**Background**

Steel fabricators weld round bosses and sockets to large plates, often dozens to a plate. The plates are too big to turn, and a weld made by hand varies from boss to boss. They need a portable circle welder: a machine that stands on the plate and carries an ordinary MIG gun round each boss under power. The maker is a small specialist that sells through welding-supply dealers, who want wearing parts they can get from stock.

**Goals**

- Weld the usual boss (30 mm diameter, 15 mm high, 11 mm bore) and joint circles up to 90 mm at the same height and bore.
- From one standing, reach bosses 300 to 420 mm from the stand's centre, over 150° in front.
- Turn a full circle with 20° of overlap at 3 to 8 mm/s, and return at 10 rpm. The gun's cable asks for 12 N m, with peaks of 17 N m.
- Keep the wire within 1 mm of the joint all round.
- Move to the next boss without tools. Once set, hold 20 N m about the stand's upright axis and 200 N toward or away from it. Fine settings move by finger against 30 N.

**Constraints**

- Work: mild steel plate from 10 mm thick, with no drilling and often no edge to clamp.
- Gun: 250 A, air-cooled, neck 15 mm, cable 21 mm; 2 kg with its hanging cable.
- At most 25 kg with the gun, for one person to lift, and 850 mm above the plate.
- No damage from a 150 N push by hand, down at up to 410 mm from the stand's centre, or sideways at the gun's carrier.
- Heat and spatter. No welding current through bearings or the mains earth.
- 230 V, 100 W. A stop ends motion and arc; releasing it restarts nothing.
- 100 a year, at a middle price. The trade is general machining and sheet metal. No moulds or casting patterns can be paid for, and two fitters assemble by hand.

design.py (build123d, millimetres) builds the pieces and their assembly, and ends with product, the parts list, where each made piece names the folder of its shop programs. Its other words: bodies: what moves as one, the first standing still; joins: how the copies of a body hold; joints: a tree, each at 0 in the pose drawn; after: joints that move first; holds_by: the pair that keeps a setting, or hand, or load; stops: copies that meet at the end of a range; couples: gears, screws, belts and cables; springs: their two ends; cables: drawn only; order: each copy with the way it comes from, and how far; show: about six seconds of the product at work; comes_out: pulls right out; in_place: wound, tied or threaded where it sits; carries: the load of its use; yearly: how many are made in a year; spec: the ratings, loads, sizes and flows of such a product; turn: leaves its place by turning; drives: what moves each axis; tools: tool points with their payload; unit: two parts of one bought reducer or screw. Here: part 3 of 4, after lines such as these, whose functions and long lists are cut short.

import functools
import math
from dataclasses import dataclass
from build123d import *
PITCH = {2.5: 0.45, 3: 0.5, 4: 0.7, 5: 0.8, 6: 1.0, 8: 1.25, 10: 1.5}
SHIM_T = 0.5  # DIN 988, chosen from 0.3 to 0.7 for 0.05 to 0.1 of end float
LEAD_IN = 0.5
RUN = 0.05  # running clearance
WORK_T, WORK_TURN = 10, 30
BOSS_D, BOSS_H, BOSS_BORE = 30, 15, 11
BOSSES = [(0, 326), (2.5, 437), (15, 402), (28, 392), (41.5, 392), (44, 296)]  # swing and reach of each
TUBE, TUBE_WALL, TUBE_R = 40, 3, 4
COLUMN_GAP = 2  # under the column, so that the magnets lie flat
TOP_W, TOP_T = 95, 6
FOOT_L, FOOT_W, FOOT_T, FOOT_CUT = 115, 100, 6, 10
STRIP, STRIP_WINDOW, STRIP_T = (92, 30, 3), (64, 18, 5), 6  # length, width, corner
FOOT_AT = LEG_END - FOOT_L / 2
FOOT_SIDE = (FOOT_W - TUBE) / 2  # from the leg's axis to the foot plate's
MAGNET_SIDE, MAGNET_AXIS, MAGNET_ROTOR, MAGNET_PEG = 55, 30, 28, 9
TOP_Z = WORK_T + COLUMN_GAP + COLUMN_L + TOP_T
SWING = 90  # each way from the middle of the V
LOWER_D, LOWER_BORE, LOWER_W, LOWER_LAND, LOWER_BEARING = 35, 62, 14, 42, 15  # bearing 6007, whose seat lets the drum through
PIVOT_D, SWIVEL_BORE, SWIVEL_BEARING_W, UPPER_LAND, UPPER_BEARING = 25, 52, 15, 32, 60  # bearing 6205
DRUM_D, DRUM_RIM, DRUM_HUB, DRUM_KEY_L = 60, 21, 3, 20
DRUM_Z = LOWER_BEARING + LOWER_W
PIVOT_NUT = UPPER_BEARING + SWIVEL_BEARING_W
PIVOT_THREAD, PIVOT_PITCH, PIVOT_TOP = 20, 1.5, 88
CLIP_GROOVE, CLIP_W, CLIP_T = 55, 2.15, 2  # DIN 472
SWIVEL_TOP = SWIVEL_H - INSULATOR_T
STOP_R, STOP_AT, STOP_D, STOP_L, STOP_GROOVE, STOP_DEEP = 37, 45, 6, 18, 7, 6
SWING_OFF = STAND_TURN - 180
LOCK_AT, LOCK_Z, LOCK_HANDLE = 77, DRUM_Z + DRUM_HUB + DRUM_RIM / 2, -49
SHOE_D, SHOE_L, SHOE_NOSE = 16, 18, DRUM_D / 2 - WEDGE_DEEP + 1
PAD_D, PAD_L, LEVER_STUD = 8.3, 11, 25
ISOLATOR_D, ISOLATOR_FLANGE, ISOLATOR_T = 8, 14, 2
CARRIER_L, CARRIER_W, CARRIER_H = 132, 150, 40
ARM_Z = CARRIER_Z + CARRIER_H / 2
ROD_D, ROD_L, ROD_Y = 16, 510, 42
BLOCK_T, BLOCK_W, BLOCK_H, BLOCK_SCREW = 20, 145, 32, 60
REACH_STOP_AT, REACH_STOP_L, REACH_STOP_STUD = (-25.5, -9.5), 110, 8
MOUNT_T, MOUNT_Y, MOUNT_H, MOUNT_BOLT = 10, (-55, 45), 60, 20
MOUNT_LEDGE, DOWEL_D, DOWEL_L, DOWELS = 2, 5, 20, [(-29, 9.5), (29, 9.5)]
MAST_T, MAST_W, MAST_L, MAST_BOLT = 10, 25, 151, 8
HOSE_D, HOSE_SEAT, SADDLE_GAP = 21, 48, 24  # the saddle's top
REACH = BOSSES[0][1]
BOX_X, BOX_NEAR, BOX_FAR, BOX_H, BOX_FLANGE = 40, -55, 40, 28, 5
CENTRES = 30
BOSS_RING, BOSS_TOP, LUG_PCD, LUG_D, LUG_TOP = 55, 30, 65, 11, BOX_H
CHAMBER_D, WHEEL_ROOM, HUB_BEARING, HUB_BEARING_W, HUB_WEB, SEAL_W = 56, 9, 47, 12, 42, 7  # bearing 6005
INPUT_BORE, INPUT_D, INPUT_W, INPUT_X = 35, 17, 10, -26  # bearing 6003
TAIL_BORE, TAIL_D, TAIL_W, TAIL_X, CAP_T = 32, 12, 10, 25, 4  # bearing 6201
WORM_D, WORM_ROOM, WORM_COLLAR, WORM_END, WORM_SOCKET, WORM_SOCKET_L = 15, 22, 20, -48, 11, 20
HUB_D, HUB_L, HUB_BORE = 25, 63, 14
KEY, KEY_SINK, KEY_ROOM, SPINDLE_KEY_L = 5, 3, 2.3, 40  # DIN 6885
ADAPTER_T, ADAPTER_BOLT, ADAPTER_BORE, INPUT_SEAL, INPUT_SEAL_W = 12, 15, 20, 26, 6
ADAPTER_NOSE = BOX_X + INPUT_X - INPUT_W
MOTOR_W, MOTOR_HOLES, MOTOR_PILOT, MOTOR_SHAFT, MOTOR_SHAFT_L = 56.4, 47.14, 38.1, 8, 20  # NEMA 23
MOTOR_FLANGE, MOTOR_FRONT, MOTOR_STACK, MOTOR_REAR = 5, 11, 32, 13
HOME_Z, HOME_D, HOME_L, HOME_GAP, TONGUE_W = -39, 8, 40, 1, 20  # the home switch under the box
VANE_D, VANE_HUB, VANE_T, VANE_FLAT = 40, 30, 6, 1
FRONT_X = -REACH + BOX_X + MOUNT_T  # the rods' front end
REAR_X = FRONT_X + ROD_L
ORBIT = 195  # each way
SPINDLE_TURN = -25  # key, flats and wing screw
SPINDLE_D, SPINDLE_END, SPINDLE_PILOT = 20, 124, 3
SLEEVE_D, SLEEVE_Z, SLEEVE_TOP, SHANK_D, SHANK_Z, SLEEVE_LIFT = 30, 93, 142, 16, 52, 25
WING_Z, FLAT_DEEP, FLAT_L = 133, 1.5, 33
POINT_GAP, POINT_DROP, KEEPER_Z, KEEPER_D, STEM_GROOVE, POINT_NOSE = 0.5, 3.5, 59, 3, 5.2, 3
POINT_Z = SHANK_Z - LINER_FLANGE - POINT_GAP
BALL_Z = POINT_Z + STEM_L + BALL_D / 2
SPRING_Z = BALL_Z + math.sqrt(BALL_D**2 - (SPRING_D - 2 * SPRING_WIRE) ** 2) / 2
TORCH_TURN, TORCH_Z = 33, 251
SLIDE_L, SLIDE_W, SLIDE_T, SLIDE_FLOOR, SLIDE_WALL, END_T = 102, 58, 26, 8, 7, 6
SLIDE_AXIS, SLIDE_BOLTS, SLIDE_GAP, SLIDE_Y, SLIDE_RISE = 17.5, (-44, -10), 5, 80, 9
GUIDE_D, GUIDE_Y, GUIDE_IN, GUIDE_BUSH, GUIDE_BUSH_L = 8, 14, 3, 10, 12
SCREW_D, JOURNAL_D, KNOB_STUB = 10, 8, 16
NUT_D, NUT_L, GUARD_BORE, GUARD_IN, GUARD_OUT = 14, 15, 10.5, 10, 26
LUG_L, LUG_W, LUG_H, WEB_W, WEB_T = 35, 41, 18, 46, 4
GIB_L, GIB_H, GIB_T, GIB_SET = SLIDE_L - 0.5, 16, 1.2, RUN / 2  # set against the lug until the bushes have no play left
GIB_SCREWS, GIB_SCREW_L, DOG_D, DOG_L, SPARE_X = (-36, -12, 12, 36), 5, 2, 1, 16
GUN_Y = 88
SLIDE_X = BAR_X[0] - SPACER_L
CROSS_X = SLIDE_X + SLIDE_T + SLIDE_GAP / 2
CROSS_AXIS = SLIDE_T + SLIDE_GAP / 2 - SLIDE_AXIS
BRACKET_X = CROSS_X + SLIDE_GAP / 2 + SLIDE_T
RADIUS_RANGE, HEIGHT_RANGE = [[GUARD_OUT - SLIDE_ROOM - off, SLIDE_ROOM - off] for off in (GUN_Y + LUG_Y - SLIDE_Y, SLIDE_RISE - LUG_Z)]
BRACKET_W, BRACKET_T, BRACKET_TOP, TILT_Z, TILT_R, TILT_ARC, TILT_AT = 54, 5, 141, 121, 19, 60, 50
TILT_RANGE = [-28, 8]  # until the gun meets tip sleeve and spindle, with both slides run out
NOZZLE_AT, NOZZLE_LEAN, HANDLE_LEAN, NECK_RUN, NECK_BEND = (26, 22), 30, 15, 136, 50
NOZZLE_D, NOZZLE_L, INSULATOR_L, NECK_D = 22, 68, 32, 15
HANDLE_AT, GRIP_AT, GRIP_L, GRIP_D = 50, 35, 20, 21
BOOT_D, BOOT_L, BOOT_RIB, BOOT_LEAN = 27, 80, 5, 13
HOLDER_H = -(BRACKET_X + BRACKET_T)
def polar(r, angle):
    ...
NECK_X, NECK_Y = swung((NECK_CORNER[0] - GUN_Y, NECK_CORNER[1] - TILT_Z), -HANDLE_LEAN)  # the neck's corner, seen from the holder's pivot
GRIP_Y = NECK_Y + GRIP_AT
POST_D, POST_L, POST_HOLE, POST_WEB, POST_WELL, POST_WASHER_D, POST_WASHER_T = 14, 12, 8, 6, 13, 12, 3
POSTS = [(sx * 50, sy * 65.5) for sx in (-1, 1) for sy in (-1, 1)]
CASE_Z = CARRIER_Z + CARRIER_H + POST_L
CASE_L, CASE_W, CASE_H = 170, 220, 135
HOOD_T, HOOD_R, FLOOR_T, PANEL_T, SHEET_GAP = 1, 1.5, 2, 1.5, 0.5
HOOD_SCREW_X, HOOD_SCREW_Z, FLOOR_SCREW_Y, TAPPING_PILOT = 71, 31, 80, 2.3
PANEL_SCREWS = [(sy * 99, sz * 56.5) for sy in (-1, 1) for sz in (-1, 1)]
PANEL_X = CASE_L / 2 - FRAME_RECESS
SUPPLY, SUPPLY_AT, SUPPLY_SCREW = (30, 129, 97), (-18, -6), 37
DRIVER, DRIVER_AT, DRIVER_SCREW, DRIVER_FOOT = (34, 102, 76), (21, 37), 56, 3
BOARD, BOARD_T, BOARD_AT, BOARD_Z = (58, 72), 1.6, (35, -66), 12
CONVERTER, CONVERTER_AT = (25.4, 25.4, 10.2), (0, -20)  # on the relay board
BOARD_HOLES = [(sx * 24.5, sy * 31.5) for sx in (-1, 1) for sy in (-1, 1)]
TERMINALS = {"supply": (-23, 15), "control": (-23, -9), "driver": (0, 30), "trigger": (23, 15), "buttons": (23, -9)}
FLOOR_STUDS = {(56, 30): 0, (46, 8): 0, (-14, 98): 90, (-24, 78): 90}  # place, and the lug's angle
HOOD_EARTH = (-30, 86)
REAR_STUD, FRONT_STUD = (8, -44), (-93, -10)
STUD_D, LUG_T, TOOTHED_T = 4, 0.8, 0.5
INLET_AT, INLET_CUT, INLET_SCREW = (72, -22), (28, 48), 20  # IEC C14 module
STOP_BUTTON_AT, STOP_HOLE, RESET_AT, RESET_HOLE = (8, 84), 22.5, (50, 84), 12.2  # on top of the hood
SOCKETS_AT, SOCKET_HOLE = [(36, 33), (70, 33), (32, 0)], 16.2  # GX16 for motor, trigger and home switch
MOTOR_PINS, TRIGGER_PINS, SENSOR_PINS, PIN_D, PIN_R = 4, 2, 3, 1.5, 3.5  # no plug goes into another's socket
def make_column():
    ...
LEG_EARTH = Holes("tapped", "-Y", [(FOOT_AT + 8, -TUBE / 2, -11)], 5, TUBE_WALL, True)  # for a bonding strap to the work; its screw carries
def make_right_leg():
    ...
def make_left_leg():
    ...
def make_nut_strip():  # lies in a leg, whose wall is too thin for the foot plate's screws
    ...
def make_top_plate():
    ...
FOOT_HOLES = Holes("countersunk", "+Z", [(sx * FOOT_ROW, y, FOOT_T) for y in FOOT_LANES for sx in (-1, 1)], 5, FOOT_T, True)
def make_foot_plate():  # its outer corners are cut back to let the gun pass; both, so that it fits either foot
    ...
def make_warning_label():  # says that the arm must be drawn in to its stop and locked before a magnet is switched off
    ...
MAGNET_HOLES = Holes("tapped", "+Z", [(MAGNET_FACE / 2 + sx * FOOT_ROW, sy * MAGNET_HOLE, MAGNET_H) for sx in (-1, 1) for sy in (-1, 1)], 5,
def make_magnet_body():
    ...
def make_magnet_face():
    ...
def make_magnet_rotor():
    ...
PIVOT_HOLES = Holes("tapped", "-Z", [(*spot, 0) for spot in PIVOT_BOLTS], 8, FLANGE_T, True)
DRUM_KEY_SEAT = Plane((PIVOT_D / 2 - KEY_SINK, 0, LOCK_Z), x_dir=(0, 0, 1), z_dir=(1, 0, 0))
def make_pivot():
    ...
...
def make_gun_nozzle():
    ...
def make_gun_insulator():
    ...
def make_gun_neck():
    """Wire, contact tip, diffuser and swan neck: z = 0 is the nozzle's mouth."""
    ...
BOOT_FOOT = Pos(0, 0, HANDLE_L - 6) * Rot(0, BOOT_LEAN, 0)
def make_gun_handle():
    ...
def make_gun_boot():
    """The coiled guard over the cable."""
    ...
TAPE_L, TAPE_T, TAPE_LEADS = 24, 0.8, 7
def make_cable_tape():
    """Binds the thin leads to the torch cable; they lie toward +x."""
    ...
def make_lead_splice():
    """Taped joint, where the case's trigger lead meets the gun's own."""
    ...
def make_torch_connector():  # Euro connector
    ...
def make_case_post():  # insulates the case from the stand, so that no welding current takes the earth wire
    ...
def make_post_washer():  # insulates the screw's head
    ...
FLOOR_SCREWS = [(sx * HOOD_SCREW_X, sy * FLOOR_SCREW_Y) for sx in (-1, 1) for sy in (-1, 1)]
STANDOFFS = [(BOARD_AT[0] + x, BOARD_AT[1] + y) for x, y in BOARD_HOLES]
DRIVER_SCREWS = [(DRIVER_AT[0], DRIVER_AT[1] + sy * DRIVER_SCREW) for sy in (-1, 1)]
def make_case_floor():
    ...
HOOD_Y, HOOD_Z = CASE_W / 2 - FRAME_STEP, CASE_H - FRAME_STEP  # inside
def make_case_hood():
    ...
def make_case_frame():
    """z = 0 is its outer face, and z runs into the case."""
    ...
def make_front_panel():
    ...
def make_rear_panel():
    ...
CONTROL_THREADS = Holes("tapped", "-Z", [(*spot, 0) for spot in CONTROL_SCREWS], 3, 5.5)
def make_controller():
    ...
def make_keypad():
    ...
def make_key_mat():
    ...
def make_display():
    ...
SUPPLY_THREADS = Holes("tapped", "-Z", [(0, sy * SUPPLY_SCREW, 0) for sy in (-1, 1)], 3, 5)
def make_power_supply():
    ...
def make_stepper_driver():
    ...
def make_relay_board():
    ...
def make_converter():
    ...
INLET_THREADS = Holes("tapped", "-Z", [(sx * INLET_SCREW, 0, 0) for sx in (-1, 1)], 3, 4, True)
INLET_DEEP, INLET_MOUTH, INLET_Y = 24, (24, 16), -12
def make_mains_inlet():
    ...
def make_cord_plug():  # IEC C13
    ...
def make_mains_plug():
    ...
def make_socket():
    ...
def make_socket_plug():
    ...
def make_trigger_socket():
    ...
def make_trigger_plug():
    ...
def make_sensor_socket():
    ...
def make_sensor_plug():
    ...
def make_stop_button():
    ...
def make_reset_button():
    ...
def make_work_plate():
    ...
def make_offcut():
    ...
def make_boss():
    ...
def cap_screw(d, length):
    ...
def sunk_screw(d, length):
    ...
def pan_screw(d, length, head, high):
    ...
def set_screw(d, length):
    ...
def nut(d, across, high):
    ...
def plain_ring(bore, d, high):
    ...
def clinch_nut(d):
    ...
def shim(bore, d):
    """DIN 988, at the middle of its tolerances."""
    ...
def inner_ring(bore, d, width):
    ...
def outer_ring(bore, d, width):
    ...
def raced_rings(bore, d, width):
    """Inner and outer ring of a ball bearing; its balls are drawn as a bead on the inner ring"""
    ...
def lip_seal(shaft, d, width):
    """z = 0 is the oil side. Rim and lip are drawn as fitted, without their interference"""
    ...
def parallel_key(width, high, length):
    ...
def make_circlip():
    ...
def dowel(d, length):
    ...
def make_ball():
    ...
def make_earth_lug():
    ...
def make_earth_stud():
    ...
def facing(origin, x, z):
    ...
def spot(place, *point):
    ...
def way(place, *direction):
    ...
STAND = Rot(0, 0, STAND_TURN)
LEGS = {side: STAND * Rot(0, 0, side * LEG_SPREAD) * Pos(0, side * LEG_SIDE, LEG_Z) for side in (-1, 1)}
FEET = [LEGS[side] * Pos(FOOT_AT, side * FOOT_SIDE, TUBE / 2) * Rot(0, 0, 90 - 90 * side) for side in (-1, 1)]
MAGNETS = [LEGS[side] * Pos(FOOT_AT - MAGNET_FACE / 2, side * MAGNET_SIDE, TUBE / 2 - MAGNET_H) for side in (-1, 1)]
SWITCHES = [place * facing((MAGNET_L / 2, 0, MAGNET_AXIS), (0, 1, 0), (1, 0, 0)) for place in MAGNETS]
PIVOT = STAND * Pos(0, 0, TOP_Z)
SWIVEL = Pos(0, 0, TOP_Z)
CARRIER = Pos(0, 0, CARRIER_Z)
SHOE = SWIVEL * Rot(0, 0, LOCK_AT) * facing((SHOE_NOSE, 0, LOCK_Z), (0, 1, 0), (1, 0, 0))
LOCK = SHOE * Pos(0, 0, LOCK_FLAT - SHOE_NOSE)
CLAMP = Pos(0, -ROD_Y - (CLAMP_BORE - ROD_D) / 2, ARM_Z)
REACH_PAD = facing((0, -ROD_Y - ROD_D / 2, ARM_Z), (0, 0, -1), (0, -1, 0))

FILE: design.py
ROD_MOUTHS = [facing((sx * CARRIER_L / 2, sy * ROD_Y, ARM_Z), (0, 1, 0), (sx, 0, 0)) for sx in (-1, 1) for sy in (-1, 1)]
FRONT_BLOCK, REAR_BLOCK = Pos(FRONT_X + BLOCK_T / 2, 0, ARM_Z), Pos(REAR_X - BLOCK_T / 2, 0, ARM_Z) * Rot(180, 0, 0)
MOUNT = Pos(FRONT_X - MOUNT_T, 0, ARM_Z)
MAST = Pos(REAR_X, 0, ARM_Z - BLOCK_H / 2)
SADDLE = MAST * Pos(0, 0, MAST_L)
GEARBOX = Pos(-REACH, 0, ARM_Z)
WORM = GEARBOX * facing((0, -CENTRES, 0), (0, 1, 0), (1, 0, 0))
ADAPTER = GEARBOX * facing((-BOX_X, -CENTRES, 0), (0, 1, 0), (-1, 0, 0))
MOTOR = WORM * Pos(0, 0, -BOX_X - ADAPTER_T)
HUB = GEARBOX * Rot(0, 0, SPINDLE_TURN)
HOME = GEARBOX * facing((VANE_D / 2 + HOME_GAP, 0, HOME_Z), (0, 1, 0), (1, 0, 0))
TIP = Pos(-REACH, 0, 0) * Rot(0, 0, SPINDLE_TURN)
SPINDLE, SLEEVE = TIP * Pos(0, 0, SPINDLE_END), TIP * Pos(0, 0, SHANK_Z)
VANE = SPINDLE * Pos(0, 0, VANE_Z)
WING = TIP * facing((FLAT_X, 0, WING_Z), (0, 0, 1), (1, 0, 0))
TORCH = Pos(-REACH, 0, 0) * Rot(0, 0, TORCH_TURN)
BAR, LINK = TORCH * Pos(0, 0, TORCH_Z), TORCH * Pos(SLIDE_X, 0, TORCH_Z)
CROSS = TORCH * Pos(CROSS_X, GUN_Y, TORCH_Z)
SLIDES = [TORCH * facing((SLIDE_X, SLIDE_Y, TORCH_Z), (0, 1, 0), (1, 0, 0)), TORCH * facing((BRACKET_X, GUN_Y, TORCH_Z + SLIDE_RISE), (0, 0, 1), (-1, 0, 0))]
ENDS = [slide * facing((sx * SLIDE_L / 2, 0, 0), (0, sx, 0), (sx, 0, 0)) for slide in SLIDES for sx in (1, -1)]
SCREWS = [slide * facing((0, 0, SLIDE_AXIS), (0, 0, -1), (1, 0, 0)) for slide in SLIDES]
GIBS = [slide * facing((0, LUG_W / 2 - GIB_SET, SLIDE_AXIS), (1, 0, 0), (0, 1, 0)) for slide in SLIDES]
KNOBS = [screw * Pos(0, 0, KNOB_Z) for screw in SCREWS]
BRACKET = TORCH * facing((BRACKET_X, GUN_Y, TILT_Z), (0, 1, 0), (1, 0, 0))
HOLDER = BRACKET * Pos(0, 0, BRACKET_T) * Rot(0, 0, HANDLE_LEAN)
GRIP = HOLDER * Pos(NECK_X, GRIP_Y, HOLDER_H)
NOZZLE = TORCH * Rot(0, 0, 90) * Pos(NOZZLE_AT[0], 0, NOZZLE_AT[1]) * Rot(0, NOZZLE_LEAN, 0)
HANDLE = NOZZLE * Pos(0, 0, NECK_RUN) * Rot(0, -NOZZLE_LEAN - HANDLE_LEAN, 0) * Pos(0, 0, HANDLE_AT)
BOOT = HANDLE * BOOT_FOOT
CASE = Pos(0, 0, CASE_Z)
FRAMES = [CASE * facing((sx * CASE_L / 2, 0, CASE_H / 2), (0, -sx, 0), (-sx, 0, 0)) for sx in (-1, 1)]
FRONT, REAR = [CASE * facing((sx * PANEL_X, 0, CASE_H / 2), (0, sx, 0), (sx, 0, 0)) for sx in (-1, 1)]
CONTROL, FITTINGS = FRONT * Pos(0, 0, PANEL_T), REAR * Pos(0, 0, PANEL_T)
SUPPLY_PLACE, DRIVER_PLACE, BOARD_PLACE = CASE * Pos(*SUPPLY_AT, FLOOR_T), CASE * Pos(*DRIVER_AT, FLOOR_T), CASE * Pos(*BOARD_AT, BOARD_Z)
INLET = FITTINGS * Pos(*INLET_AT)
STOP_BUTTON, RESET_BUTTON = [CASE * Pos(*at, HOOD_Z + HOOD_T) for at in (STOP_BUTTON_AT, RESET_AT)]
SOCKETS = [FITTINGS * Pos(*at) for at in SOCKETS_AT]
EARTHS = [*[CASE * Pos(*at, FLOOR_T) * Rot(0, 0, angle) for at, angle in FLOOR_STUDS.items()], REAR * facing((*REAR_STUD, 0), (0, 1, 0), (0, 0, -1)),
          FRONT * facing((*FRONT_STUD, 0), (1, 0, 0), (0, 0, -1)), CASE * facing((*HOOD_EARTH, HOOD_Z), (0, -1, 0), (0, 0, -1))]
EARTH_SHEETS = [*[FLOOR_T] * len(FLOOR_STUDS), PANEL_T, PANEL_T]  # those with a stud; the hood has a screw
TAPES = [Pos(-368, 60, 675) * Rot(0, 23, 0) * Rot(0, 0, 55), Pos(-110, 48, 760) * Rot(0, 0, -7) * Rot(0, 88, 0) * Rot(0, 0, 65),
         BOOT * Pos(0, 0, BOOT_L + TAPE_L / 2 + 1)]
SPLICE = Pos(-339, 57, 686) * Rot(0, 80, 0)
CONNECTOR = facing((-50, -468, 25), (0, 0, 1), (-0.6, -0.8, 0))
WALL_PLUG = facing((-192, 398, 17), (0, 0, 1), (-0.6, 0.8, 0))
FLIP = Rot(180, 0, 0)


def fitted(place, holes, screw, lift=0):
    return [place * at * screw for at in holes.places(lift - holes.sink)]


if __name__ == "__main__":
    foot_plate, magnet_body, magnet_face, magnet_rotor, boss = make_foot_plate(), make_magnet_body(), make_magnet_face(), make_magnet_rotor(), make_boss()
    lever, rod_bush, rod, link_spacer, insulating_bush, gib, gib_screw = make_lever(), make_rod_bush(), make_rod(), make_link_spacer(), make_insulating_bush(), make_gib(), make_gib_screw()
    slide_body, slide_end, guide_rod, lead_screw, lead_nut, screw_guard = make_slide_body(), make_slide_end(), make_guide_rod(), make_lead_screw(), make_lead_nut(), make_screw_guard()
    knob, knob_cap, gun_liner, case_post, case_frame = make_knob(), make_knob_cap(), make_gun_liner(), make_case_post(), make_case_frame()
    earth_lug, earth_stud, nut_strip, post_washer, cable_tape = make_earth_lug(), make_earth_stud(), make_nut_strip(), make_post_washer(), make_cable_tape()
    warning_label = make_warning_label()
    swivel_bearing, motor_bearing = (PIVOT_D, SWIVEL_BORE, SWIVEL_BEARING_W), (MOTOR_SHAFT, MOTOR_BEARING, MOTOR_BEARING_W)
    (lower_inner, lower_outer), (hub_inner, hub_outer) = raced_rings(LOWER_D, LOWER_BORE, LOWER_W), raced_rings(HUB_D, HUB_BEARING, HUB_BEARING_W)
    (input_inner, input_outer), (tail_inner, tail_outer) = raced_rings(INPUT_D, INPUT_BORE, INPUT_W), raced_rings(TAIL_D, TAIL_BORE, TAIL_W)
    hub_seats = [GEARBOX * Pos(0, 0, z) for z in (WHEEL_ROOM, -WHEEL_ROOM - HUB_BEARING_W)]
    tapping, small_pan, large_pan = pan_screw(2.9, 9.5, 5.5, 2.4), pan_screw(3, 6, 5.6, 2.4), pan_screw(4, 8, 8, 3.1)
    assembly = Compound(children=[
        Rot(0, 0, WORK_TURN) * make_work_plate(),  # Work plate-1
        Rot(0, 0, WORK_TURN) * make_offcut(),  # Offcut-1
        *[Pos(*polar(reach, 180 + swing), WORK_T) * boss for swing, reach in BOSSES],  # Boss
        STAND * Pos(0, 0, WORK_T + COLUMN_GAP) * make_column(),  # Column-1
        LEGS[-1] * make_left_leg(),  # Left leg-1
        LEGS[1] * make_right_leg(),  # Right leg-1
        PIVOT * Pos(0, 0, -TOP_T) * make_top_plate(),  # Top plate-1
        *[place * foot_plate for place in FEET],  # Foot plate
        *[place * Pos(0, MAGNET_SIDE - FOOT_SIDE, FOOT_T) * warning_label for place in FEET],  # Warning label
        *[place * Pos(FOOT_AT, 0, TUBE / 2 - TUBE_WALL - STRIP_T) * nut_strip for place in LEGS.values()],  # Nut strip
        *[screw for place in FEET for screw in fitted(place, FOOT_HOLES, sunk_screw(5, 16))[:4]],  # Leg screw
        *[screw for place in FEET for screw in fitted(place, FOOT_HOLES, sunk_screw(5, 12))[4:]],  # Foot screw
        *fitted(LEGS[1], LEG_EARTH, cap_screw(5, 8)),  # Bonding screw
        *[place * magnet_body for place in MAGNETS],  # Magnet body
        *[place * magnet_face for place in SWITCHES],  # Magnet face
        *[place * magnet_rotor for place in SWITCHES],  # Magnet rotor
        PIVOT * make_pivot(),  # Pivot-1
        *fitted(PIVOT, PIVOT_HOLES, cap_screw(8, 16), TOP_T),  # Pivot screw
        PIVOT * Pos(*polar(STOP_R, STOP_AT)) * dowel(STOP_D, STOP_L),  # Stop pin-1
        SWIVEL * Pos(0, 0, LOWER_BEARING) * lower_inner,  # Lower bearing inner-1
        SWIVEL * Pos(0, 0, LOWER_BEARING) * lower_outer,  # Lower bearing outer-1
        SWIVEL * Pos(0, 0, UPPER_BEARING) * inner_ring(*swivel_bearing),  # Swivel bearing inner-1
        SWIVEL * Pos(0, 0, UPPER_BEARING) * outer_ring(*swivel_bearing),  # Swivel bearing outer-1
        SWIVEL * Pos(0, 0, UPPER_BEARING - CLIP_T) * make_circlip(),  # Circlip-1
        PIVOT * Pos(0, 0, DRUM_Z) * make_brake_drum(),  # Brake drum-1
        PIVOT * DRUM_KEY_SEAT.location * parallel_key(KEY, KEY, DRUM_KEY_L),  # Drum key-1
        SWIVEL * Pos(0, 0, PIVOT_NUT) * nut(PIVOT_THREAD, 30, 10),  # Pivot nut-1
        SWIVEL * make_swivel_body(),  # Swivel body-1
        SHOE * make_lock_shoe(),  # Lock shoe-1
        LOCK * make_lock_boss(),  # Lock boss-1
        *fitted(LOCK, LOCK_SCREWS, cap_screw(5, 20)),  # Boss screw
        SHOE * Pos(0, 0, SHOE_L) * Rot(0, 0, LOCK_HANDLE) * lever,  # Lever-1

        CLAMP * make_lock_block(),  # Lock block-1
        REACH_PAD * make_lock_pad(),  # Lock pad-1
        REACH_PAD * Pos(0, 0, PAD_L) * lever,  # Lever-2
        SWIVEL * Pos(0, 0, SWIVEL_TOP) * make_swivel_insulator(),  # Swivel insulator-1
        CARRIER * make_carrier(),  # Carrier-1
        *fitted(CARRIER, CARRIER_SCREWS, insulating_bush),  # Insulating bush
        *fitted(CARRIER, CARRIER_SCREWS, plain_ring(6.4, 12, 1.6), ISOLATOR_T),  # Carrier washer
        *fitted(CARRIER, CARRIER_SCREWS, cap_screw(6, 25), ISOLATOR_T + 1.6),  # Carrier screw
        *[place * rod_bush for place in ROD_MOUTHS],  # Rod bush
        *[facing((FRONT_X, sy * ROD_Y, ARM_Z), (0, 1, 0), (1, 0, 0)) * rod for sy in (-1, 1)],  # Rod
        FRONT_BLOCK * make_front_block(),  # Front block-1
        REAR_BLOCK * make_rear_block(),  # Rear block-1
        *[screw for place, holes in [(FRONT_BLOCK, BLOCK_HEADS), (REAR_BLOCK, BLOCK_HEADS), (BAR, BAR_HEAD)] for screw in fitted(place, holes, cap_screw(6, 25))],  # Clamp screw
        MOUNT * make_mount_plate(),  # Mount plate-1
        *fitted(MOUNT, MOUNT_DOWELS, dowel(DOWEL_D, DOWEL_L), -MOUNT_T),  # Mount dowel
        *fitted(FRONT_BLOCK, FRONT_BLOCK_STOP, make_reach_stop()),  # Reach stop
        HOME * make_home_switch(),  # Home switch-1
        *[MOUNT * facing((x, 0, HOME_Z), (0, 1, 0), (sx, 0, 0)) * nut(HOME_D, 13, 4) for x, sx in [(-MOUNT_LEDGE, -1), (MOUNT_T, 1)]],  # Switch nut
        *fitted(FRONT_BLOCK, FRONT_BLOCK_SCREWS, cap_screw(6, 20)),  # Block screw
        *fitted(MOUNT, MOUNT_SCREWS, sunk_screw(6, 22)),  # Gearbox screw
        *[GEARBOX * facing((BOX_X - BOX_FLANGE, y, z), (0, 1, 0), (-1, 0, 0)) * nut(6, 10, 5.2) for x, y, z in MOUNT_SCREWS.spots],  # Gearbox nut
        MAST * make_mast(),  # Mast-1
        *fitted(MAST, MAST_SCREWS, cap_screw(6, 20)),  # Mast screw
        SADDLE * make_saddle(),  # Saddle-1
        *fitted(SADDLE, SADDLE_SCREWS, cap_screw(4, 30)),  # Saddle screw
        GEARBOX * make_worm_housing(),  # Worm housing-1
        GEARBOX * make_gearbox_cover(),  # Gearbox cover-1
        *fitted(GEARBOX, COVER_SCREWS, sunk_screw(4, 12)),  # Cover screw
        *[place * hub_inner for place in hub_seats],  # Hub bearing inner
        *[place * hub_outer for place in hub_seats],  # Hub bearing outer
        *[GEARBOX * side * Pos(0, 0, BOSS_TOP - SEAL_W) * lip_seal(HUB_D, HUB_BEARING, SEAL_W) for side in (Pos(), FLIP)],  # Hub seal
        *fitted(GEARBOX, HOUSING_PLUG, make_oil_plug()),  # Oil plug
        WORM * Pos(0, 0, BOX_X - CAP_T - 0.5) * plain_ring(0, TAIL_BORE, CAP_T),  # End cap-1
        WORM * make_worm(),  # Worm-1
        WORM * Pos(0, 0, INPUT_X - INPUT_W) * input_inner,  # Input bearing inner-1
        WORM * Pos(0, 0, INPUT_X - INPUT_W) * input_outer,  # Input bearing outer-1
        WORM * Pos(0, 0, TAIL_X) * tail_inner,  # Tail bearing inner-1
        WORM * Pos(0, 0, TAIL_X) * tail_outer,  # Tail bearing outer-1
        ADAPTER * make_motor_adapter(),  # Motor adapter-1
        ADAPTER * Pos(0, 0, -ADAPTER_NOSE) * lip_seal(INPUT_D, INPUT_SEAL, INPUT_SEAL_W),  # Input seal-1
        *fitted(ADAPTER, ADAPTER_SCREWS, cap_screw(5, 12)),  # Adapter screw
        HUB * make_wheel_hub(),  # Wheel hub-1
        HUB * make_worm_wheel(),  # Worm wheel-1
        MOTOR * make_motor_front(),  # Motor front-1
        MOTOR * make_motor_stator(),  # Motor stator-1
        MOTOR * make_motor_rear(),  # Motor rear-1
        MOTOR * make_motor_rotor(),  # Motor rotor-1
        *[MOTOR * Pos(0, 0, z) * plain_ring(*motor_bearing) for z in MOTOR_SEATS],  # Motor bearing
        MOTOR * MOTOR_KEY_SEAT.location * make_motor_key(),  # Motor key-1
        WORM * Pos(0, 0, WORM_END) * make_shaft_sleeve(),  # Shaft sleeve-1
        *fitted(ADAPTER, ADAPTER_THREADS, cap_screw(4, 14), MOTOR_FLANGE),  # Motor screw
        SPINDLE * make_spindle(),  # Spindle-1
        SPINDLE * SPINDLE_KEY_SEAT.location * parallel_key(KEY, KEY, SPINDLE_KEY_L),  # Spindle key-1
        VANE * make_home_vane(),  # Home vane-1
        *fitted(VANE, VANE_THREAD, set_screw(3, 6)),  # Vane screw
        HUB * Pos(0, 0, HUB_L / 2) * make_collar(),  # Collar-1
        HUB * Pos(0, 0, HUB_L / 2 + COLLAR_SINK) * cap_screw(6, 16),  # Collar screw-1
        SLEEVE * make_tip_sleeve(),  # Tip sleeve-1
        SLEEVE * make_tip_liner(),  # Tip liner-1
        TIP * Pos(0, 0, POINT_Z) * make_centring_point(),  # Centring point-1
        TIP * Pos(0, 0, BALL_Z) * make_ball(),  # Thrust ball-1
        TIP * Pos(0, 0, SPRING_Z) * make_tip_spring(),  # Tip spring-1
        *fitted(SLEEVE, SLEEVE_KEEPER, pan_screw(KEEPER_D, 5, 5.6, 2.4)),  # Keeper screw
        WING * make_wing_screw(),  # Wing screw-1
        BAR * make_torch_bar(),  # Torch bar-1
        LINK * make_link_plate(),  # Link plate-1
        *fitted(BAR, BAR_END, link_spacer),  # Link spacer
        *fitted(LINK, LINK_SCREWS, cap_screw(6, 25))[:2],  # Bar screw
        *fitted(LINK, LINK_SCREWS, cap_screw(6, 14))[2:],  # Link screw
        *[place * slide_body for place in SLIDES],  # Slide body
        *[place * slide_end for place in ENDS],  # Slide end
        *[screw for place in ENDS for screw in fitted(place, END_HOLES, sunk_screw(3, 12))],  # End screw
        *[place * Pos(0, sy * GUIDE_Y, -GUIDE_L / 2) * guide_rod for place in SCREWS for sy in (-1, 1)],  # Guide rod
        *[place * gib for place in GIBS],  # Gib
        *[place * Pos(x, 0, GIB_T) * gib_screw for place in GIBS for x in GIB_SCREWS],  # Gib screw
        *[place * lead_screw for place in SCREWS],  # Lead screw
        *[place * Pos(0, SLIDE_AXIS, -SHIM_T) * shim(JOURNAL_D, 14) for place in ENDS],  # Thrust shim
        *[place * knob for place in KNOBS],  # Knob
        *[place * knob_cap for place in KNOBS],  # Knob cap
        *[screw for place in KNOBS for screw in fitted(place, KNOB_THREAD, set_screw(4, 5))],  # Knob screw
        CROSS * make_cross_carriage(),  # Cross carriage-1
        *[copy for holes in CROSS_NUTS for copy in fitted(CROSS, holes, lead_nut, -NUT_L - GUARD_IN)],  # Lead nut
        *[copy for holes in CROSS_NUTS for copy in fitted(CROSS, holes, screw_guard, -GUARD_IN)],  # Screw guard
        *[copy for holes in CROSS_GUIDES for z in (GUIDE_BUSH_L + LEAD_IN, LUG_L) for copy in fitted(CROSS, holes, plain_ring(GUIDE_D + RUN, GUIDE_BUSH, GUIDE_BUSH_L), -z)],  # Guide bush
        BRACKET * make_tilt_bracket(),  # Tilt bracket-1
        *fitted(SLIDES[1], SLIDE_THREADS, cap_screw(6, 12), BRACKET_T),  # Bracket screw
        HOLDER * make_gun_holder(),  # Gun holder-1
        *fitted(HOLDER, HOLDER_PIVOT, cap_screw(6, 16), BRACKET_T),  # Tilt pivot screw
        *fitted(HOLDER, HOLDER_SET, plain_ring(5.3, 10, 1), BRACKET_T),  # Tilt washer
        *fitted(HOLDER, HOLDER_SET, cap_screw(5, 16), BRACKET_T + 1),  # Tilt lock screw
        GRIP * make_gun_cap(),  # Gun cap-1
        *fitted(GRIP, GUN_CAP_HOLES, cap_screw(5, 30)),  # Cap screw
        *[GRIP * facing((0, 0, 0), (0, 0, sz), (0, 1, 0)) * gun_liner for sz in (-1, 1)],  # Gun liner
        NOZZLE * make_gun_nozzle(),  # Gun nozzle-1
        NOZZLE * Pos(0, 0, NOZZLE_L) * make_gun_insulator(),  # Gun insulator-1
        NOZZLE * make_gun_neck(),  # Gun neck-1
        HANDLE * make_gun_handle(),  # Gun handle-1
        BOOT * make_gun_boot(),  # Gun boot-1
        *[place * cable_tape for place in TAPES],  # Cable tape
        SPLICE * make_lead_splice(),  # Lead splice-1
        CONNECTOR * make_torch_connector(),  # Torch connector-1
        *[CASE * Pos(*at) * FLIP * case_post for at in POSTS],  # Case post
        *fitted(CARRIER, CARRIER_WELLS, post_washer, -CARRIER_WELLS.depth),  # Post washer
        *fitted(CARRIER, CARRIER_WELLS, cap_screw(5, 25), POST_WASHER_T - CARRIER_WELLS.depth),  # Post screw
        *[CASE * Pos(*at, FLOOR_T) * clinch_nut(5) for at in POSTS],  # Post nut
        CASE * make_case_floor(),  # Case floor-1
        CASE * make_case_hood(),  # Case hood-1
        *[place * case_frame for place in FRAMES],  # Case frame
        FRONT * make_front_panel(),  # Front panel-1
        REAR * make_rear_panel(),  # Rear panel-1
        *[CASE * Pos(*at) * FLIP * tapping for at in FLOOR_SCREWS],  # Floor screw
        *[place * Pos(*at) * tapping for place in (CONTROL, FITTINGS) for at in PANEL_SCREWS],  # Panel screw
        *[CASE * facing((sx * HOOD_SCREW_X, sy * (HOOD_Y + HOOD_T), HOOD_SCREW_Z), (1, 0, 0), (0, sy, 0)) * tapping for sy in (-1, 1) for sx in (-1, 1)],  # Hood screw
        CONTROL * make_controller(),  # Controller-1
        CONTROL * make_keypad(),  # Keypad-1
        CONTROL * make_key_mat(),  # Key mat-1
        CONTROL * make_display(),  # Display-1
        *fitted(CONTROL, CONTROL_THREADS, small_pan, PANEL_T),  # Controller screw
        SUPPLY_PLACE * make_power_supply(),  # Power supply-1
        *fitted(SUPPLY_PLACE, SUPPLY_THREADS, small_pan, FLOOR_T),  # Supply screw
        DRIVER_PLACE * make_stepper_driver(),  # Stepper driver-1
        *[CASE * Pos(*at, FLOOR_T + DRIVER_FOOT) * large_pan for at in DRIVER_SCREWS],  # Driver screw
        *[CASE * Pos(*at) * FLIP * clinch_nut(4) for at in DRIVER_SCREWS],  # Driver nut
        *[place * earth_lug for place in EARTHS],  # Earth lug
        *[place * Pos(0, 0, LUG_T) * plain_ring(4.3, 8, TOOTHED_T) for place in EARTHS],  # Toothed washer
        *[place * Pos(0, 0, -sheet) * earth_stud for place, sheet in zip(EARTHS, EARTH_SHEETS)],  # Earth stud
        CASE * Pos(*HOOD_EARTH, HOOD_Z + HOOD_T) * large_pan,  # Earth screw-1
        *[place * Pos(0, 0, LUG_T + TOOTHED_T) * nut(4, 7, 3.2) for place in EARTHS],  # Earth nut
        *[CASE * Pos(*at) * plain_ring(3, 4.2, BOARD_Z) for at in STANDOFFS],  # Standoff
        BOARD_PLACE * make_relay_board(),  # Relay board-1
        BOARD_PLACE * Pos(*CONVERTER_AT, BOARD_T) * make_converter(),  # Converter-1
        *[BOARD_PLACE * Pos(*at, BOARD_T) * small_pan for at in BOARD_HOLES],  # Board screw
        INLET * make_mains_inlet(),  # Mains inlet-1
        *fitted(INLET, INLET_THREADS, small_pan, PANEL_T),  # Inlet screw
        INLET * Pos(0, INLET_Y) * make_cord_plug(),  # Cord plug-1
        WALL_PLUG * make_mains_plug(),  # Mains plug-1
        SOCKETS[0] * make_socket(),  # Socket-1
        SOCKETS[1] * make_trigger_socket(),  # Trigger socket-1
        SOCKETS[2] * make_sensor_socket(),  # Sensor socket-1
        *[REAR * Pos(*at) * FLIP * nut(16, 19, 3) for at in SOCKETS_AT],  # Socket nut
        SOCKETS[0] * make_socket_plug(),  # Socket plug-1
        SOCKETS[1] * make_trigger_plug(),  # Trigger plug-1
        SOCKETS[2] * make_sensor_plug(),  # Sensor plug-1
        STOP_BUTTON * make_stop_button(),  # Stop button-1
        STOP_BUTTON * Pos(0, 0, -HOOD_T) * FLIP * nut(22, 27, 5),  # Stop button nut-1
        RESET_BUTTON * make_reset_button(),  # Reset button-1
        RESET_BUTTON * Pos(0, 0, -HOOD_T) * FLIP * nut(12, 14, 3),  # Reset button nut-1
    ])


def copies(name, first, last=None):
    return [f"{name}-{k}" for k in (range(first, last + 1) if last else range(1, first + 1))]


def one(*names):
    return [f"{name}-1" for name in names]


def made(name, material, finish, **more):
    return {name: {"folder": name.lower().replace(" ", "_"), "material": material, "finish": finish, **more}}


def bought(name, what, finish=None, material=None, grams=None, **more):
    return {name: {"bought": what, **{k: v for k, v in dict(finish=finish, material=material, grams=grams).items() if v}, **more}}


def thread(male, d, pitch, z0, z1):
    return [{"male": male, "d": d, "pitch": pitch, "from": [0, 0, z0], "to": [0, 0, z1]}]


def put(names, direction=(0, 0, 1), travel=40, **more):
    return {"put": [names] if isinstance(names, str) else names, "from": list(direction), "travel": travel, **more}


def group(name, *steps):
    return {"group": name, "steps": list(steps)}


def bearing(name, k=1):
    return [f"{name} bearing inner-{k}", f"{name} bearing outer-{k}"]


def cable(d, finish, *runs):
    """Each run is a body, and the points that the cable passes on it."""
    return {"d": d, "finish": finish, "through": [[body, list(p)] if len(p) == 3 else [body, *map(list, p)] for body, *points in runs for p in points]}


def taped(k, x, y, sense):
    """Two points that lead a cable through tape k."""
    return [(spot(TAPES[k], x, y, end * sense * TAPE_L / 2), way(TAPES[k], 0, 0, sense)) for end in (-1, 1)]


def wire(d, finish, *points):
    """A wire inside the case."""
    return cable(d, finish, ("swivel", *[spot(CASE, *p) for p in points]))


def terminal(name, above=8, along=0):
    return BOARD_AT[0] + TERMINALS[name][0], BOARD_AT[1] + TERMINALS[name][1] + along, BOARD_Z + BOARD_T + above


def lug(k):
    return spot(CASE.inverse() * EARTHS[k], 0, 14, 2.5)


ALU, BRIGHT, RED, BLUE, BLACK, EARTH = "aluminium 6061-T6", "aluminium", "#6e1420 paint", "#1673b8 paint", "blackened steel", "#9bc53d plastic"
MAGNET = "switchable magnet base 100 kgf, 115 x 50 x 55"
STEPPER = "stepper motor NEMA 23, 56 long, 1.2 N m, 2.8 A, 48 V, keyed shaft"
REDUCER = "worm gearbox NMRV030, 50:1, 17 N m, hollow shaft 14, NEMA 23 flange, sealed and oiled for life"
LOWER = "deep-groove ball bearing 6007-2RS, 35 x 62 x 14"
GUN = "MIG gun 250 A, air-cooled, with trigger and cable"
PLC = "PLC with text display and keypad, 24 V 5 W, PNP inputs, NPN outputs, pulse output"
STAR = "star knob 40, five lobes, brass hub with bore 8"
UP, DOWN, FORE, AFT, NEAR, FAR = (0, 0, 1), (0, 0, -1), (-1, 0, 0), (1, 0, 0), (0, -1, 0), (0, 1, 0)
ALONG_BAR, AGAINST_BAR, OUTWARD, INWARD = way(TORCH, 1, 0, 0), way(TORCH, -1, 0, 0), way(TORCH, 0, 1, 0), way(TORCH, 0, -1, 0)
REACH_RANGE = [FRONT_X + BLOCK_T + REACH_STOP_L + CARRIER_L / 2, REAR_X - BLOCK_T - CARRIER_L / 2]
SWING_RANGE = [SWING_OFF - SWING, SWING_OFF + SWING]
TURN_OF_KNOB = PITCH[SCREW_D] / 360
LIFTED = {"tip": SLEEVE_LIFT, "height knob": 25 / TURN_OF_KNOB}
RUN_OUT = {"radius knob": RADIUS_RANGE[1] / TURN_OF_KNOB, "height knob": HEIGHT_RANGE[1] / TURN_OF_KNOB}
AIMED = (BOSS_D / 2 - NOZZLE_AT[0] + (NOZZLE_AT[1] - WORK_T) * math.tan(math.radians(NOZZLE_LEAN))) / TURN_OF_KNOB  # the wire points at the joint's root
NEXT_BOSS = {"swing": BOSSES[2][0], "reach": BOSSES[2][1] - REACH}
GUN_PARTS = one("Gun nozzle", "Gun insulator", "Gun neck", "Gun handle", "Gun boot")
MOTOR_PARTS = one("Motor front", "Motor stator", "Motor rear") + copies("Motor bearing", 2)
BOX_PARTS = [*one("Worm housing", "Gearbox cover", "Motor adapter", "Oil plug", "End cap", "Input seal", "Input bearing outer", "Tail bearing outer"),
             *copies("Hub bearing outer", 2), *copies("Hub seal", 2), *copies("Cover screw", 4), *copies("Adapter screw", 4)]
WORM_PARTS, WHEEL_PARTS = one("Worm", "Input bearing inner", "Tail bearing inner"), [*one("Worm wheel", "Wheel hub"), *copies("Hub bearing inner", 2)]
SOCKET_PARTS, PLUG_PARTS = one("Socket", "Trigger socket", "Sensor socket"), one("Socket plug", "Trigger plug", "Sensor plug")
CONTROL_PARTS = one("Controller", "Keypad", "Key mat", "Display")
HOSE_Z = ARM_Z - BLOCK_H / 2 + MAST_L + HOSE_SEAT - (SADDLE_GAP - HOSE_D) / 2


def slide_steps(k, top, bottom, back, side):
    """Slide k is built round its half of the carriage; top is the knob's end, the channel comes on from back, and side is the gib's."""
    return [put(f"Lead screw-{k}", top, 140), put(copies("Guide rod", 2 * k - 1, 2 * k), top, 120), put(f"Slide body-{k}", back), put(f"Gib-{k}", top, 110), put(copies("Gib screw", 4 * k - 3, 4 * k), side, 20),
            put(f"Thrust shim-{2 * k - 1}", top), put(f"Slide end-{2 * k - 1}", top), put(copies("End screw", 8 * k - 7, 8 * k - 4), top, 20),
            put(f"Thrust shim-{2 * k}", bottom), put(f"Slide end-{2 * k}", bottom), put(copies("End screw", 8 * k - 3, 8 * k), bottom, 20),
            put([f"Knob-{k}", f"Knob cap-{k}"], top), put(f"Knob screw-{k}", back, 20)]


def earth_steps(*ks):
    inside, outside = way(EARTHS[ks[0] - 1], 0, 0, 1), way(EARTHS[ks[0] - 1], 0, 0, -1)
    posts = [f"Earth stud-{k}" if k <= len(EARTH_SHEETS) else "Earth screw-1" for k in ks]
    return [put(posts, outside, 15), *[put([f"{name}-{k}" for k in ks], inside, 15) for name in ("Earth lug", "Toothed washer", "Earth nut")]]


product = {
    "name": "Portable circle welder",
    "yearly": 100,
    "pieces": {
        **made("Column", "mild steel S235", RED), **made("Left leg", "mild steel S235", RED), **made("Right leg", "mild steel S235", RED), **made("Top plate", "mild steel S235", RED),
        **made("Foot plate", ALU, BRIGHT), **made("Nut strip", "mild steel S235", BLACK), **made("Pivot", "steel C45", BLACK), **made("Brake drum", "steel C45", BLACK), **made("Swivel body", ALU, BRIGHT),
        **made("Lock shoe", "phosphor bronze", "bronze"), **made("Lock boss", "mild steel S235", BLACK), **made("Swivel insulator", "phenolic laminate", "brown plastic"),
        **made("Lock block", "mild steel S235", BLACK), **made("Lock pad", "brass C360", "brass"), **made("Carrier", ALU, BRIGHT), **made("Rod", "hardened shaft steel", "chrome"),
        **made("Front block", ALU, BRIGHT), **made("Rear block", ALU, BRIGHT), **made("Mount plate", ALU, BRIGHT), **made("Mast", ALU, BRIGHT), **made("Saddle", ALU, BRIGHT),
        **made("Spindle", "alloy steel 42CrMo4", "chrome"), **made("Home vane", "mild steel S235", BLACK), **made("Collar", ALU, BRIGHT), **made("Tip sleeve", "stainless steel 303", "stainless steel"),
        **made("Tip liner", "phosphor bronze", "bronze"), **made("Centring point", "stainless steel 420", "stainless steel"), **made("Tip spring", "stainless steel 304", "stainless steel"),
        **made("Torch bar", ALU, BRIGHT), **made("Link plate", ALU, BRIGHT), **made("Link spacer", ALU, BRIGHT), **made("Slide body", ALU, BRIGHT), **made("Slide end", ALU, BRIGHT), **made("Gib", "phosphor bronze", "bronze"),
        **made("Guide rod", "hardened shaft steel", "chrome"), **made("Lead screw", "free-cutting steel 11SMnPb30", BLACK, threads=thread(True, SCREW_D, PITCH[SCREW_D], -THREAD_END, THREAD_END)),
        **made("Lead nut", "brass C360", "brass", threads=thread(False, SCREW_D, PITCH[SCREW_D], 0, NUT_L)), **made("Screw guard", "free-cutting steel 11SMnPb30", BLACK), **made("Cross carriage", ALU, BRIGHT),
        **made("Tilt bracket", "mild steel S235", BLACK), **made("Gun holder", ALU, BRIGHT), **made("Gun cap", ALU, BRIGHT), **made("Gun liner", "phenolic laminate", "brown plastic"),
        **made("Case post", "phenolic laminate", "brown plastic"), **made("Post washer", "phenolic laminate", "brown plastic"),
        **made("Case floor", "galvanised steel DX51D", "zinc steel"), **made("Case hood", "steel DC01", BLUE), **made("Case frame", "PA12", "#dedbd4 plastic"),
        **made("Front panel", "steel DC01", BLUE), **made("Rear panel", "steel DC01", BLUE), **made("Relay board", "FR4", "green plastic"),
        **bought("Work plate", "steel plate 490 x 376 x 10, the workpiece", "#6b5240 paint", "mild steel S235", prop=True),
        **bought("Offcut", "steel offcut 10 thick, packing under one foot", "#6f5238 paint", "mild steel S235", prop=True),
        **bought("Boss", "steel boss 30 x 15, the part to be welded", "steel", "mild steel S235", prop=True),
        **bought("Magnet body", MAGNET, "black paint", "steel", 1500, threads=MAGNET_HOLES.threads()), **bought("Magnet face", MAGNET, "#9fc0d8 plastic", "ABS", 5),
        **bought("Magnet rotor", MAGNET, "#25282b plastic", "ferrite", 350),
        **bought("Warning label", "etched aluminium warning label 60 x 30, self-adhesive", "#f2c230 paint", "aluminium", 2),
        **bought("Lever", "adjustable clamping lever M10 x 25", "black paint", "zinc", 95, threads=thread(True, 10, PITCH[10], 0, LEVER_STUD)),
        **bought("Wing screw", "wing screw M5 x 20, American form", "zinc steel", "steel", 7, threads=thread(True, 5, PITCH[5], 0, WING_STUD)),

        **bought("Knob", STAR, "#25282b plastic", "PA6-GF30", 22, threads=KNOB_THREAD.threads()), **bought("Knob cap", STAR, "#f0582c plastic", "PP", 1),
        **bought("Circlip", "internal circlip DIN 472 52 x 2", BLACK, "spring steel", 8, flexible=True),
        **bought("Lower bearing inner", LOWER, "steel", "bearing steel 100Cr6", 60), **bought("Lower bearing outer", LOWER, "steel", "bearing steel 100Cr6", 95),
        **bought("Swivel bearing inner", "BEARING 6205"), **bought("Swivel bearing outer", "BEARING 6205"),
        **bought("Insulating bush", "insulating shoulder bush for M6, 8 x 8 with flange 14 x 2, glass-epoxy", "green plastic", "FR4", 0.7),
        **bought("Rod bush", "plain bronze bush in LM16UU size, 16 x 28 x 37, with graphite plugs", "bronze", "phosphor bronze", 130),
        **bought("Reach stop", "hexagon spacer M5 x 110, 8 across flats, with a male end", "zinc steel", "steel", 47, threads=thread(True, 5, PITCH[5], 0, -REACH_STOP_STUD)),
        **bought("Worm housing", REDUCER, BRIGHT, "aluminium A380", 420, threads=[t for holes in (HOUSING_LUGS, HOUSING_COVER, HOUSING_ADAPTER, HOUSING_PLUG) for t in holes.threads()]),
        **bought("Gearbox cover", REDUCER, BRIGHT, "aluminium A380", 50), **bought("Motor adapter", REDUCER, BRIGHT, "aluminium A380", 85, threads=ADAPTER_THREADS.threads()),
        **bought("Worm", REDUCER, "steel", "case-hardening steel 16MnCr5", 105), **bought("Worm wheel", REDUCER, "bronze", "phosphor bronze", 125), **bought("Wheel hub", REDUCER, "steel", "steel", 180),
        **{f"{name} bearing {race}": bought(name, REDUCER, "steel", "bearing steel 100Cr6", grams * share)[name]
           for name, grams in [("Hub", 80), ("Input", 40), ("Tail", 36)] for race, share in [("inner", 0.25), ("outer", 0.75)]},
        **bought("Hub seal", REDUCER, "black rubber", "rubber NBR", 14), **bought("Input seal", REDUCER, "black rubber", "rubber NBR", 3), **bought("End cap", REDUCER, "black rubber", "rubber NBR", 5),
        **bought("Oil plug", REDUCER, "brass", "brass", 7, threads=thread(True, 8, PITCH[8], 0, -8)),
        **bought("Cover screw", REDUCER, BLACK, "steel", 1.3, threads=thread(True, 4, PITCH[4], -2.5, -12)), **bought("Adapter screw", REDUCER, BLACK, "steel", 3, threads=thread(True, 5, PITCH[5], 0, -12)),
        **bought("Shaft sleeve", "motor shaft sleeve 8 x 11 x 16, slotted for the key", "steel", "steel", 5),
        **bought("Home switch", "inductive proximity switch M8 x 1 x 40, range 2, PNP NO, 10 to 30 V 10 mA, with lead", "chrome", "brass", 12, threads=thread(True, HOME_D, 1, 0, HOME_L - 4)),
        **bought("Switch nut", "ISO4035 M8x1"), **bought("Thrust ball", "BALL 7"), **bought("Stop pin", "ISO2338 6x18"), **bought("Mount dowel", "ISO2338 5x20"),
        **bought("Gib screw", "set screw with short dog point ISO 4028 M3 x 5, with locking patch", "zinc steel", "steel", 0.2, threads=thread(True, 3, PITCH[3], 0, GIB_SCREW_L - DOG_L)),
        **bought("Thrust shim", "shim ring DIN 988 8 x 14 x 0.5", "steel", "steel", 0.4),
        **bought("Guide bush", "wrapped PTFE-lined bush 8 x 10 x 12", "bronze", "bronze", 2),
        **bought("Spindle key", "parallel key DIN 6885 A 5 x 5 x 40", "steel", "steel", 8),
        **bought("Drum key", "parallel key DIN 6885 A 5 x 5 x 20", "steel", "steel", 4), **bought("Motor key", "stepped parallel key 3 to 4 wide, 9 long, for an 8 to 11 sleeve", "steel", "steel", 1),
        **bought("Motor front", STEPPER, BRIGHT, "aluminium", 55), **bought("Motor stator", STEPPER, "#24272a paint", "steel", 370), **bought("Motor rear", STEPPER, BRIGHT, "aluminium", 60),
        **bought("Motor rotor", STEPPER, "steel", "steel", 220), **bought("Motor bearing", STEPPER, "steel", "steel", 12),
        **bought("Gun nozzle", GUN, "#7d7268 paint", "copper", 70), **bought("Gun insulator", GUN, "#3a2c26 plastic", "bakelite", 10), **bought("Gun neck", GUN, "copper", "copper", 190),
        **bought("Gun handle", GUN, "#6a222c plastic", "PA6-GF30", 260), **bought("Gun boot", GUN, "black rubber", "spring steel", 120),
        **bought("Cable tape", "insulating tape 24 wide", "black plastic", "PVC", 2), **bought("Lead splice", "butt splice for two cores, taped", "black plastic", "PVC", 2),
        **bought("Torch connector", "Euro connector of the torch cable", "black plastic", "PA6-GF30", 250),
        **bought("Controller", PLC, "#c4c8c4 plastic", "ABS", 480, threads=CONTROL_THREADS.threads()), **bought("Keypad", PLC, "#454c4c plastic", "PET", 15),
        **bought("Key mat", PLC, "#dfe2d6 plastic", "PC", 15), **bought("Display", PLC, "#c6f53c plastic", "glass", 20),
        **bought("Converter", "DC converter 48 V to 24 V 0.4 A, 25 x 25 x 10, for circuit boards", "black plastic", "PA6", 17),
        **bought("Power supply", "enclosed power supply 230 V to 48 V 2.3 A", BRIGHT, "aluminium", 340, threads=SUPPLY_THREADS.threads()),
        **bought("Stepper driver", "microstep driver 20 to 50 V, 4.2 A peak, with 24 V step and direction inputs", "black paint", "aluminium", 230),
        **bought("Mains inlet", "IEC C14 inlet with two-pole switch and 2 A fuse, 250 V", "black plastic", "PA6 V0", 30, threads=INLET_THREADS.threads()),
        **bought("Cord plug", "IEC C13 plug of the mains cord, 250 V 10 A", "black plastic", "PVC", 25), **bought("Mains plug", "earthed mains plug 250 V 10 A", "black plastic", "PVC", 35),
        **{name: bought(name, f"GX16 panel socket, {pins} pins, 7 A", "chrome", "zinc", 12, threads=thread(True, 16, 1, 0, -PANEL_T - 12) + thread(True, 16, 1, 2, 8))[name]
           for name, pins in [("Socket", MOTOR_PINS), ("Trigger socket", TRIGGER_PINS), ("Sensor socket", SENSOR_PINS)]},
        **bought("Socket nut", "nut M16 x 1 for a GX16 socket", "chrome", "brass", 3, threads=thread(False, 16, 1, 0, 3)),
        **{name: bought(name, f"GX16 keyed cable plug, {pins} pins, 7 A", "chrome", "zinc", 18, threads=thread(False, 16, 1, 2.5, 8))[name]
           for name, pins in [("Socket plug", MOTOR_PINS), ("Trigger plug", TRIGGER_PINS), ("Sensor plug", SENSOR_PINS)]},
        **bought("Stop button", "latching emergency stop button 22 mm, mushroom head 40, 1 NC, 10 A", "red plastic", "PA6", 40, threads=thread(True, 22, 1, 0, -HOOD_T - 14)),
        **bought("Stop button nut", "ring nut M22 x 1", "black plastic", "PA6", 2, threads=thread(False, 22, 1, 0, 5)),
        **bought("Reset button", "push button 12 mm, 1 NO, 24 V 2 A", "green plastic", "PA6", 8, threads=thread(True, 12, 1, 0, -HOOD_T - 10)),
        **bought("Reset button nut", "nut M12 x 1", "chrome", "brass", 1.2, threads=thread(False, 12, 1, 0, 3)),
        **bought("Earth lug", "ring terminal M4 for the earth wire", "tin", "copper", 1), **bought("Standoff", "STANDOFF M3x12"),
        **bought("Toothed washer", "toothed lock washer DIN 6798 A M4", "zinc steel", "spring steel", 0.1), **bought("Earth stud", "STUD M4x10"), **bought("Earth nut", "ISO4032 M4"),
        **bought("Post nut", "CLINCH M5"), **bought("Driver nut", "CLINCH M4"),
        **bought("Keeper screw", "ISO7045 M3x5", "stainless steel"),
        # The pivot nut, the reach stop and the collar, knob, vane and motor screws go in with medium thread locker, which isn't listed
        **{name: {"bought": what, "finish": BLACK} for what, names in {
            "ISO4762 M4x14": ["Motor screw"], "ISO4762 M4x30": ["Saddle screw"], "ISO4762 M5x8": ["Bonding screw"], "ISO4762 M5x16": ["Tilt lock screw"], "ISO4762 M5x20": ["Boss screw"],
            "ISO4762 M5x25": ["Post screw"], "ISO4762 M5x30": ["Cap screw"], "ISO4762 M6x12": ["Bracket screw"], "ISO4762 M6x14": ["Link screw"], "ISO4762 M6x16": ["Collar screw", "Tilt pivot screw"],
            "ISO4762 M6x20": ["Block screw", "Mast screw"], "ISO4762 M6x25": ["Clamp screw", "Bar screw", "Carrier screw"], "ISO4762 M8x16": ["Pivot screw"],
            "ISO10642 M3x12": ["End screw"], "ISO10642 M5x12": ["Foot screw"], "ISO10642 M5x16": ["Leg screw"], "ISO10642 M6x22": ["Gearbox screw"],
            "ISO4026 M3x6": ["Vane screw"], "ISO4026 M4x5": ["Knob screw"], "ISO4032 M6": ["Gearbox nut"], "ISO4035 M20x1.5": ["Pivot nut"], "ISO7089 M5": ["Tilt washer"], "ISO7089 M6": ["Carrier washer"]}.items() for name in names},
        **{name: {"bought": what} for what, names in {
            "TAPPING 2.9x9.5": ["Floor screw", "Panel screw", "Hood screw"], "ISO7045 M3x6": ["Controller screw", "Supply screw", "Board screw", "Inlet screw"],
            "ISO7045 M4x8": ["Driver screw", "Earth screw"]}.items() for name in names},
    },
    "bodies": {
        "stand": one("Column", "Pivot", "Work plate"),
        "left magnet": ["Magnet rotor-1"],
        "right magnet": ["Magnet rotor-2"],
        "swivel": [*one("Swivel body", "Lower bearing outer", "Swivel bearing outer", "Circlip", "Lock shoe", "Lock boss", "Swivel insulator", "Carrier", "Lock block", "Lock pad",
                        "Case floor", "Case hood", "Front panel", "Rear panel", "Power supply", "Stepper driver", "Relay board", "Converter", "Earth screw",
                        "Mains inlet", "Cord plug", "Stop button", "Stop button nut", "Reset button", "Reset button nut"), *CONTROL_PARTS, *SOCKET_PARTS, *PLUG_PARTS, *copies("Socket nut", 3),
                   *[c for name in ("Boss screw", "Case frame", "Supply screw", "Driver screw", "Driver nut", "Inlet screw") for c in copies(name, 2)],
                   *[c for name in ("Insulating bush", "Carrier washer", "Carrier screw", "Rod bush", "Case post", "Post washer", "Post screw", "Post nut", "Floor screw", "Hood screw",
                                    "Controller screw", "Standoff", "Board screw") for c in copies(name, 4)],
                   *copies("Panel screw", 8), *copies("Earth stud", len(EARTH_SHEETS)), *[c for name in ("Earth lug", "Toothed washer", "Earth nut") for c in copies(name, len(EARTHS))]],
        "swing lever": ["Lever-1"],
        "reach lever": ["Lever-2"],
        "arm": [*one("Front block", "Rear block", "Reach stop", "Mount plate", "Home switch", "Mast", "Saddle", "Lead splice"), *BOX_PARTS, *MOTOR_PARTS,
                *[c for name in ("Rod", "Block screw", "Mount dowel", "Switch nut", "Mast screw", "Saddle screw", "Cable tape") for c in copies(name, 2)],
                *[c for name in ("Clamp screw", "Gearbox screw", "Gearbox nut", "Motor screw") for c in copies(name, 4)]],
        "worm": [*WORM_PARTS, *one("Motor rotor", "Motor key", "Shaft sleeve")],
        "spindle": [*one("Spindle", "Spindle key", "Home vane", "Vane screw", "Collar", "Collar screw", "Torch bar", "Link plate", "Slide body", "Gib"), *WHEEL_PARTS, "Clamp screw-5",
                    *[c for name in ("Link spacer", "Bar screw", "Link screw", "Slide end", "Guide rod", "Thrust shim") for c in copies(name, 2)], *copies("End screw", 8), *copies("Gib screw", 4)],
        "radius screw": one("Lead screw", "Knob", "Knob cap", "Knob screw"),
        "carriage": ["Cross carriage-1", *copies("Lead nut", 2), *copies("Screw guard", 2), *copies("Guide bush", 8)],
        "torch": ["Slide body-2", "Gib-2", "Tilt bracket-1", *copies("Gib screw", 5, 8),
                  *[c for name in ("Slide end", "Guide rod", "Thrust shim") for c in copies(name, 3, 4)], *copies("End screw", 9, 16), *copies("Bracket screw", 2)],
        "gun": [*GUN_PARTS, *one("Gun holder", "Tilt pivot screw", "Tilt washer", "Tilt lock screw", "Gun cap"), *copies("Cap screw", 2), *copies("Gun liner", 2), "Cable tape-3"],
        "height screw": ["Lead screw-2", "Knob-2", "Knob cap-2", "Knob screw-2"],
        "sleeve": one("Tip sleeve", "Tip liner", "Keeper screw", "Tip spring"),
        "wing screw": ["Wing screw-1"],
        "point": one("Centring point", "Thrust ball"),
    },
    # Dowels, wrapped bushes and clinch parts bring their own interference, and are drawn size on size
    "joins": [
        *[[piece, "Column-1", "weld"] for piece in one("Left leg", "Right leg", "Top plate")],  # MIG fillets, with the legs' tops clamped to one flat jig
        *[[boss, "Work plate-1", "weld"] for boss in copies("Boss", 6)],  # tacked or welded
        ["Magnet body-1", "Work plate-1", "magnet"], ["Magnet body-2", "Work plate-1", "magnet"], ["Magnet body-2", "Offcut-1", "magnet"],  # it stands only while they are switched on
        *[[piece, "Pivot-1", "press"] for piece in one("Stop pin", "Lower bearing inner", "Swivel bearing inner")],  # each bearing by its inner ring, the upper one through the body's neck
        ["Swivel bearing outer-1", "Swivel body-1", "press"],
        *[[piece, "Carrier-1", "glue"] for piece in copies("Rod bush", 4)],  # retaining compound; it cures with the arm's own rods and blocks in place, which line the bushes up
        *[[piece, end, "clamp"] for piece in copies("Rod", 2) for end in one("Front block", "Rear block")], ["Torch bar-1", "Spindle-1", "clamp"],
        *[[piece, "Mount plate-1", "press"] for piece in copies("Mount dowel", 2)],
        ["Tip liner-1", "Tip sleeve-1", "press"],
        *[[piece, "Cross carriage-1", "press"] for piece in copies("Lead nut", 2) + copies("Screw guard", 2) + copies("Guide bush", 8)],
        *[[piece, "Case floor-1", "press"] for piece in copies("Standoff", 4) + copies("Post nut", 4) + copies("Driver nut", 2) + copies("Earth stud", 4)],
        *[[stud, sheet, "press"] for stud, sheet in zip(copies("Earth stud", 5, 6), one("Rear panel", "Front panel"))],
        ["Cord plug-1", "Mains inlet-1", "press"],  # pushed in by hand and held by its contacts
        *[[f"Magnet face-{k}", f"Magnet body-{k}", "glue"] for k in (1, 2)],  # comes fastened, as part of the bought unit
        *[[f"Warning label-{k}", f"Foot plate-{k}", "glue"] for k in (1, 2)],
        ["Converter-1", "Relay board-1", "glue"],  # soldered by its pins, which aren't drawn
    ],
    "joints": [
        {"name": "swing", "type": "hinge", "on": "stand", "moves": "swivel", "at": [0, 0, TOP_Z + LOCK_Z], "axis": UP, "range": SWING_RANGE,
         "after": {"swing lock": 45, **LIFTED}, "holds_by": ["Lock shoe-1", "Brake drum-1"]},
        {"name": "reach", "type": "slide", "on": "swivel", "moves": "arm", "at": [0, 0, ARM_Z], "axis": FORE, "range": REACH_RANGE,
         "after": {"reach lock": 45, **LIFTED, "swing": SWING_OFF}, "holds_by": ["Lock pad-1", "Rod-1"]},
        {"name": "orbit", "type": "hinge", "on": "arm", "moves": "spindle", "at": spot(GEARBOX, 0, 0, 0), "axis": UP, "range": [-ORBIT, ORBIT]},
        {"name": "worm", "type": "hinge", "on": "arm", "moves": "worm", "at": spot(WORM, 0, 0, 0), "axis": AFT},
        {"name": "radius", "type": "slide", "on": "spindle", "moves": "carriage", "at": spot(CROSS, -CROSS_AXIS, 0, 0), "axis": OUTWARD, "range": RADIUS_RANGE},
        {"name": "radius knob", "type": "hinge", "on": "spindle", "moves": "radius screw", "at": spot(SCREWS[0], 0, 0, 0), "axis": INWARD, "range": [v / TURN_OF_KNOB for v in RADIUS_RANGE],
         "after": {"height knob": LIFTED["height knob"]}},  # lifts the nozzle over the boss
        {"name": "height", "type": "slide", "on": "carriage", "moves": "torch", "at": spot(CROSS, CROSS_AXIS, 0, 0), "axis": UP, "range": HEIGHT_RANGE},
        {"name": "height knob", "type": "hinge", "on": "torch", "moves": "height screw", "at": spot(SCREWS[1], 0, 0, 0), "axis": UP, "range": [v / TURN_OF_KNOB for v in HEIGHT_RANGE]},
        {"name": "tilt", "type": "hinge", "on": "torch", "moves": "gun", "at": spot(BRACKET, 0, 0, BRACKET_T / 2), "axis": ALONG_BAR, "range": TILT_RANGE,
         "after": RUN_OUT, "holds_by": ["Tilt washer-1", "Tilt bracket-1"]},  # its two screws are slackened first
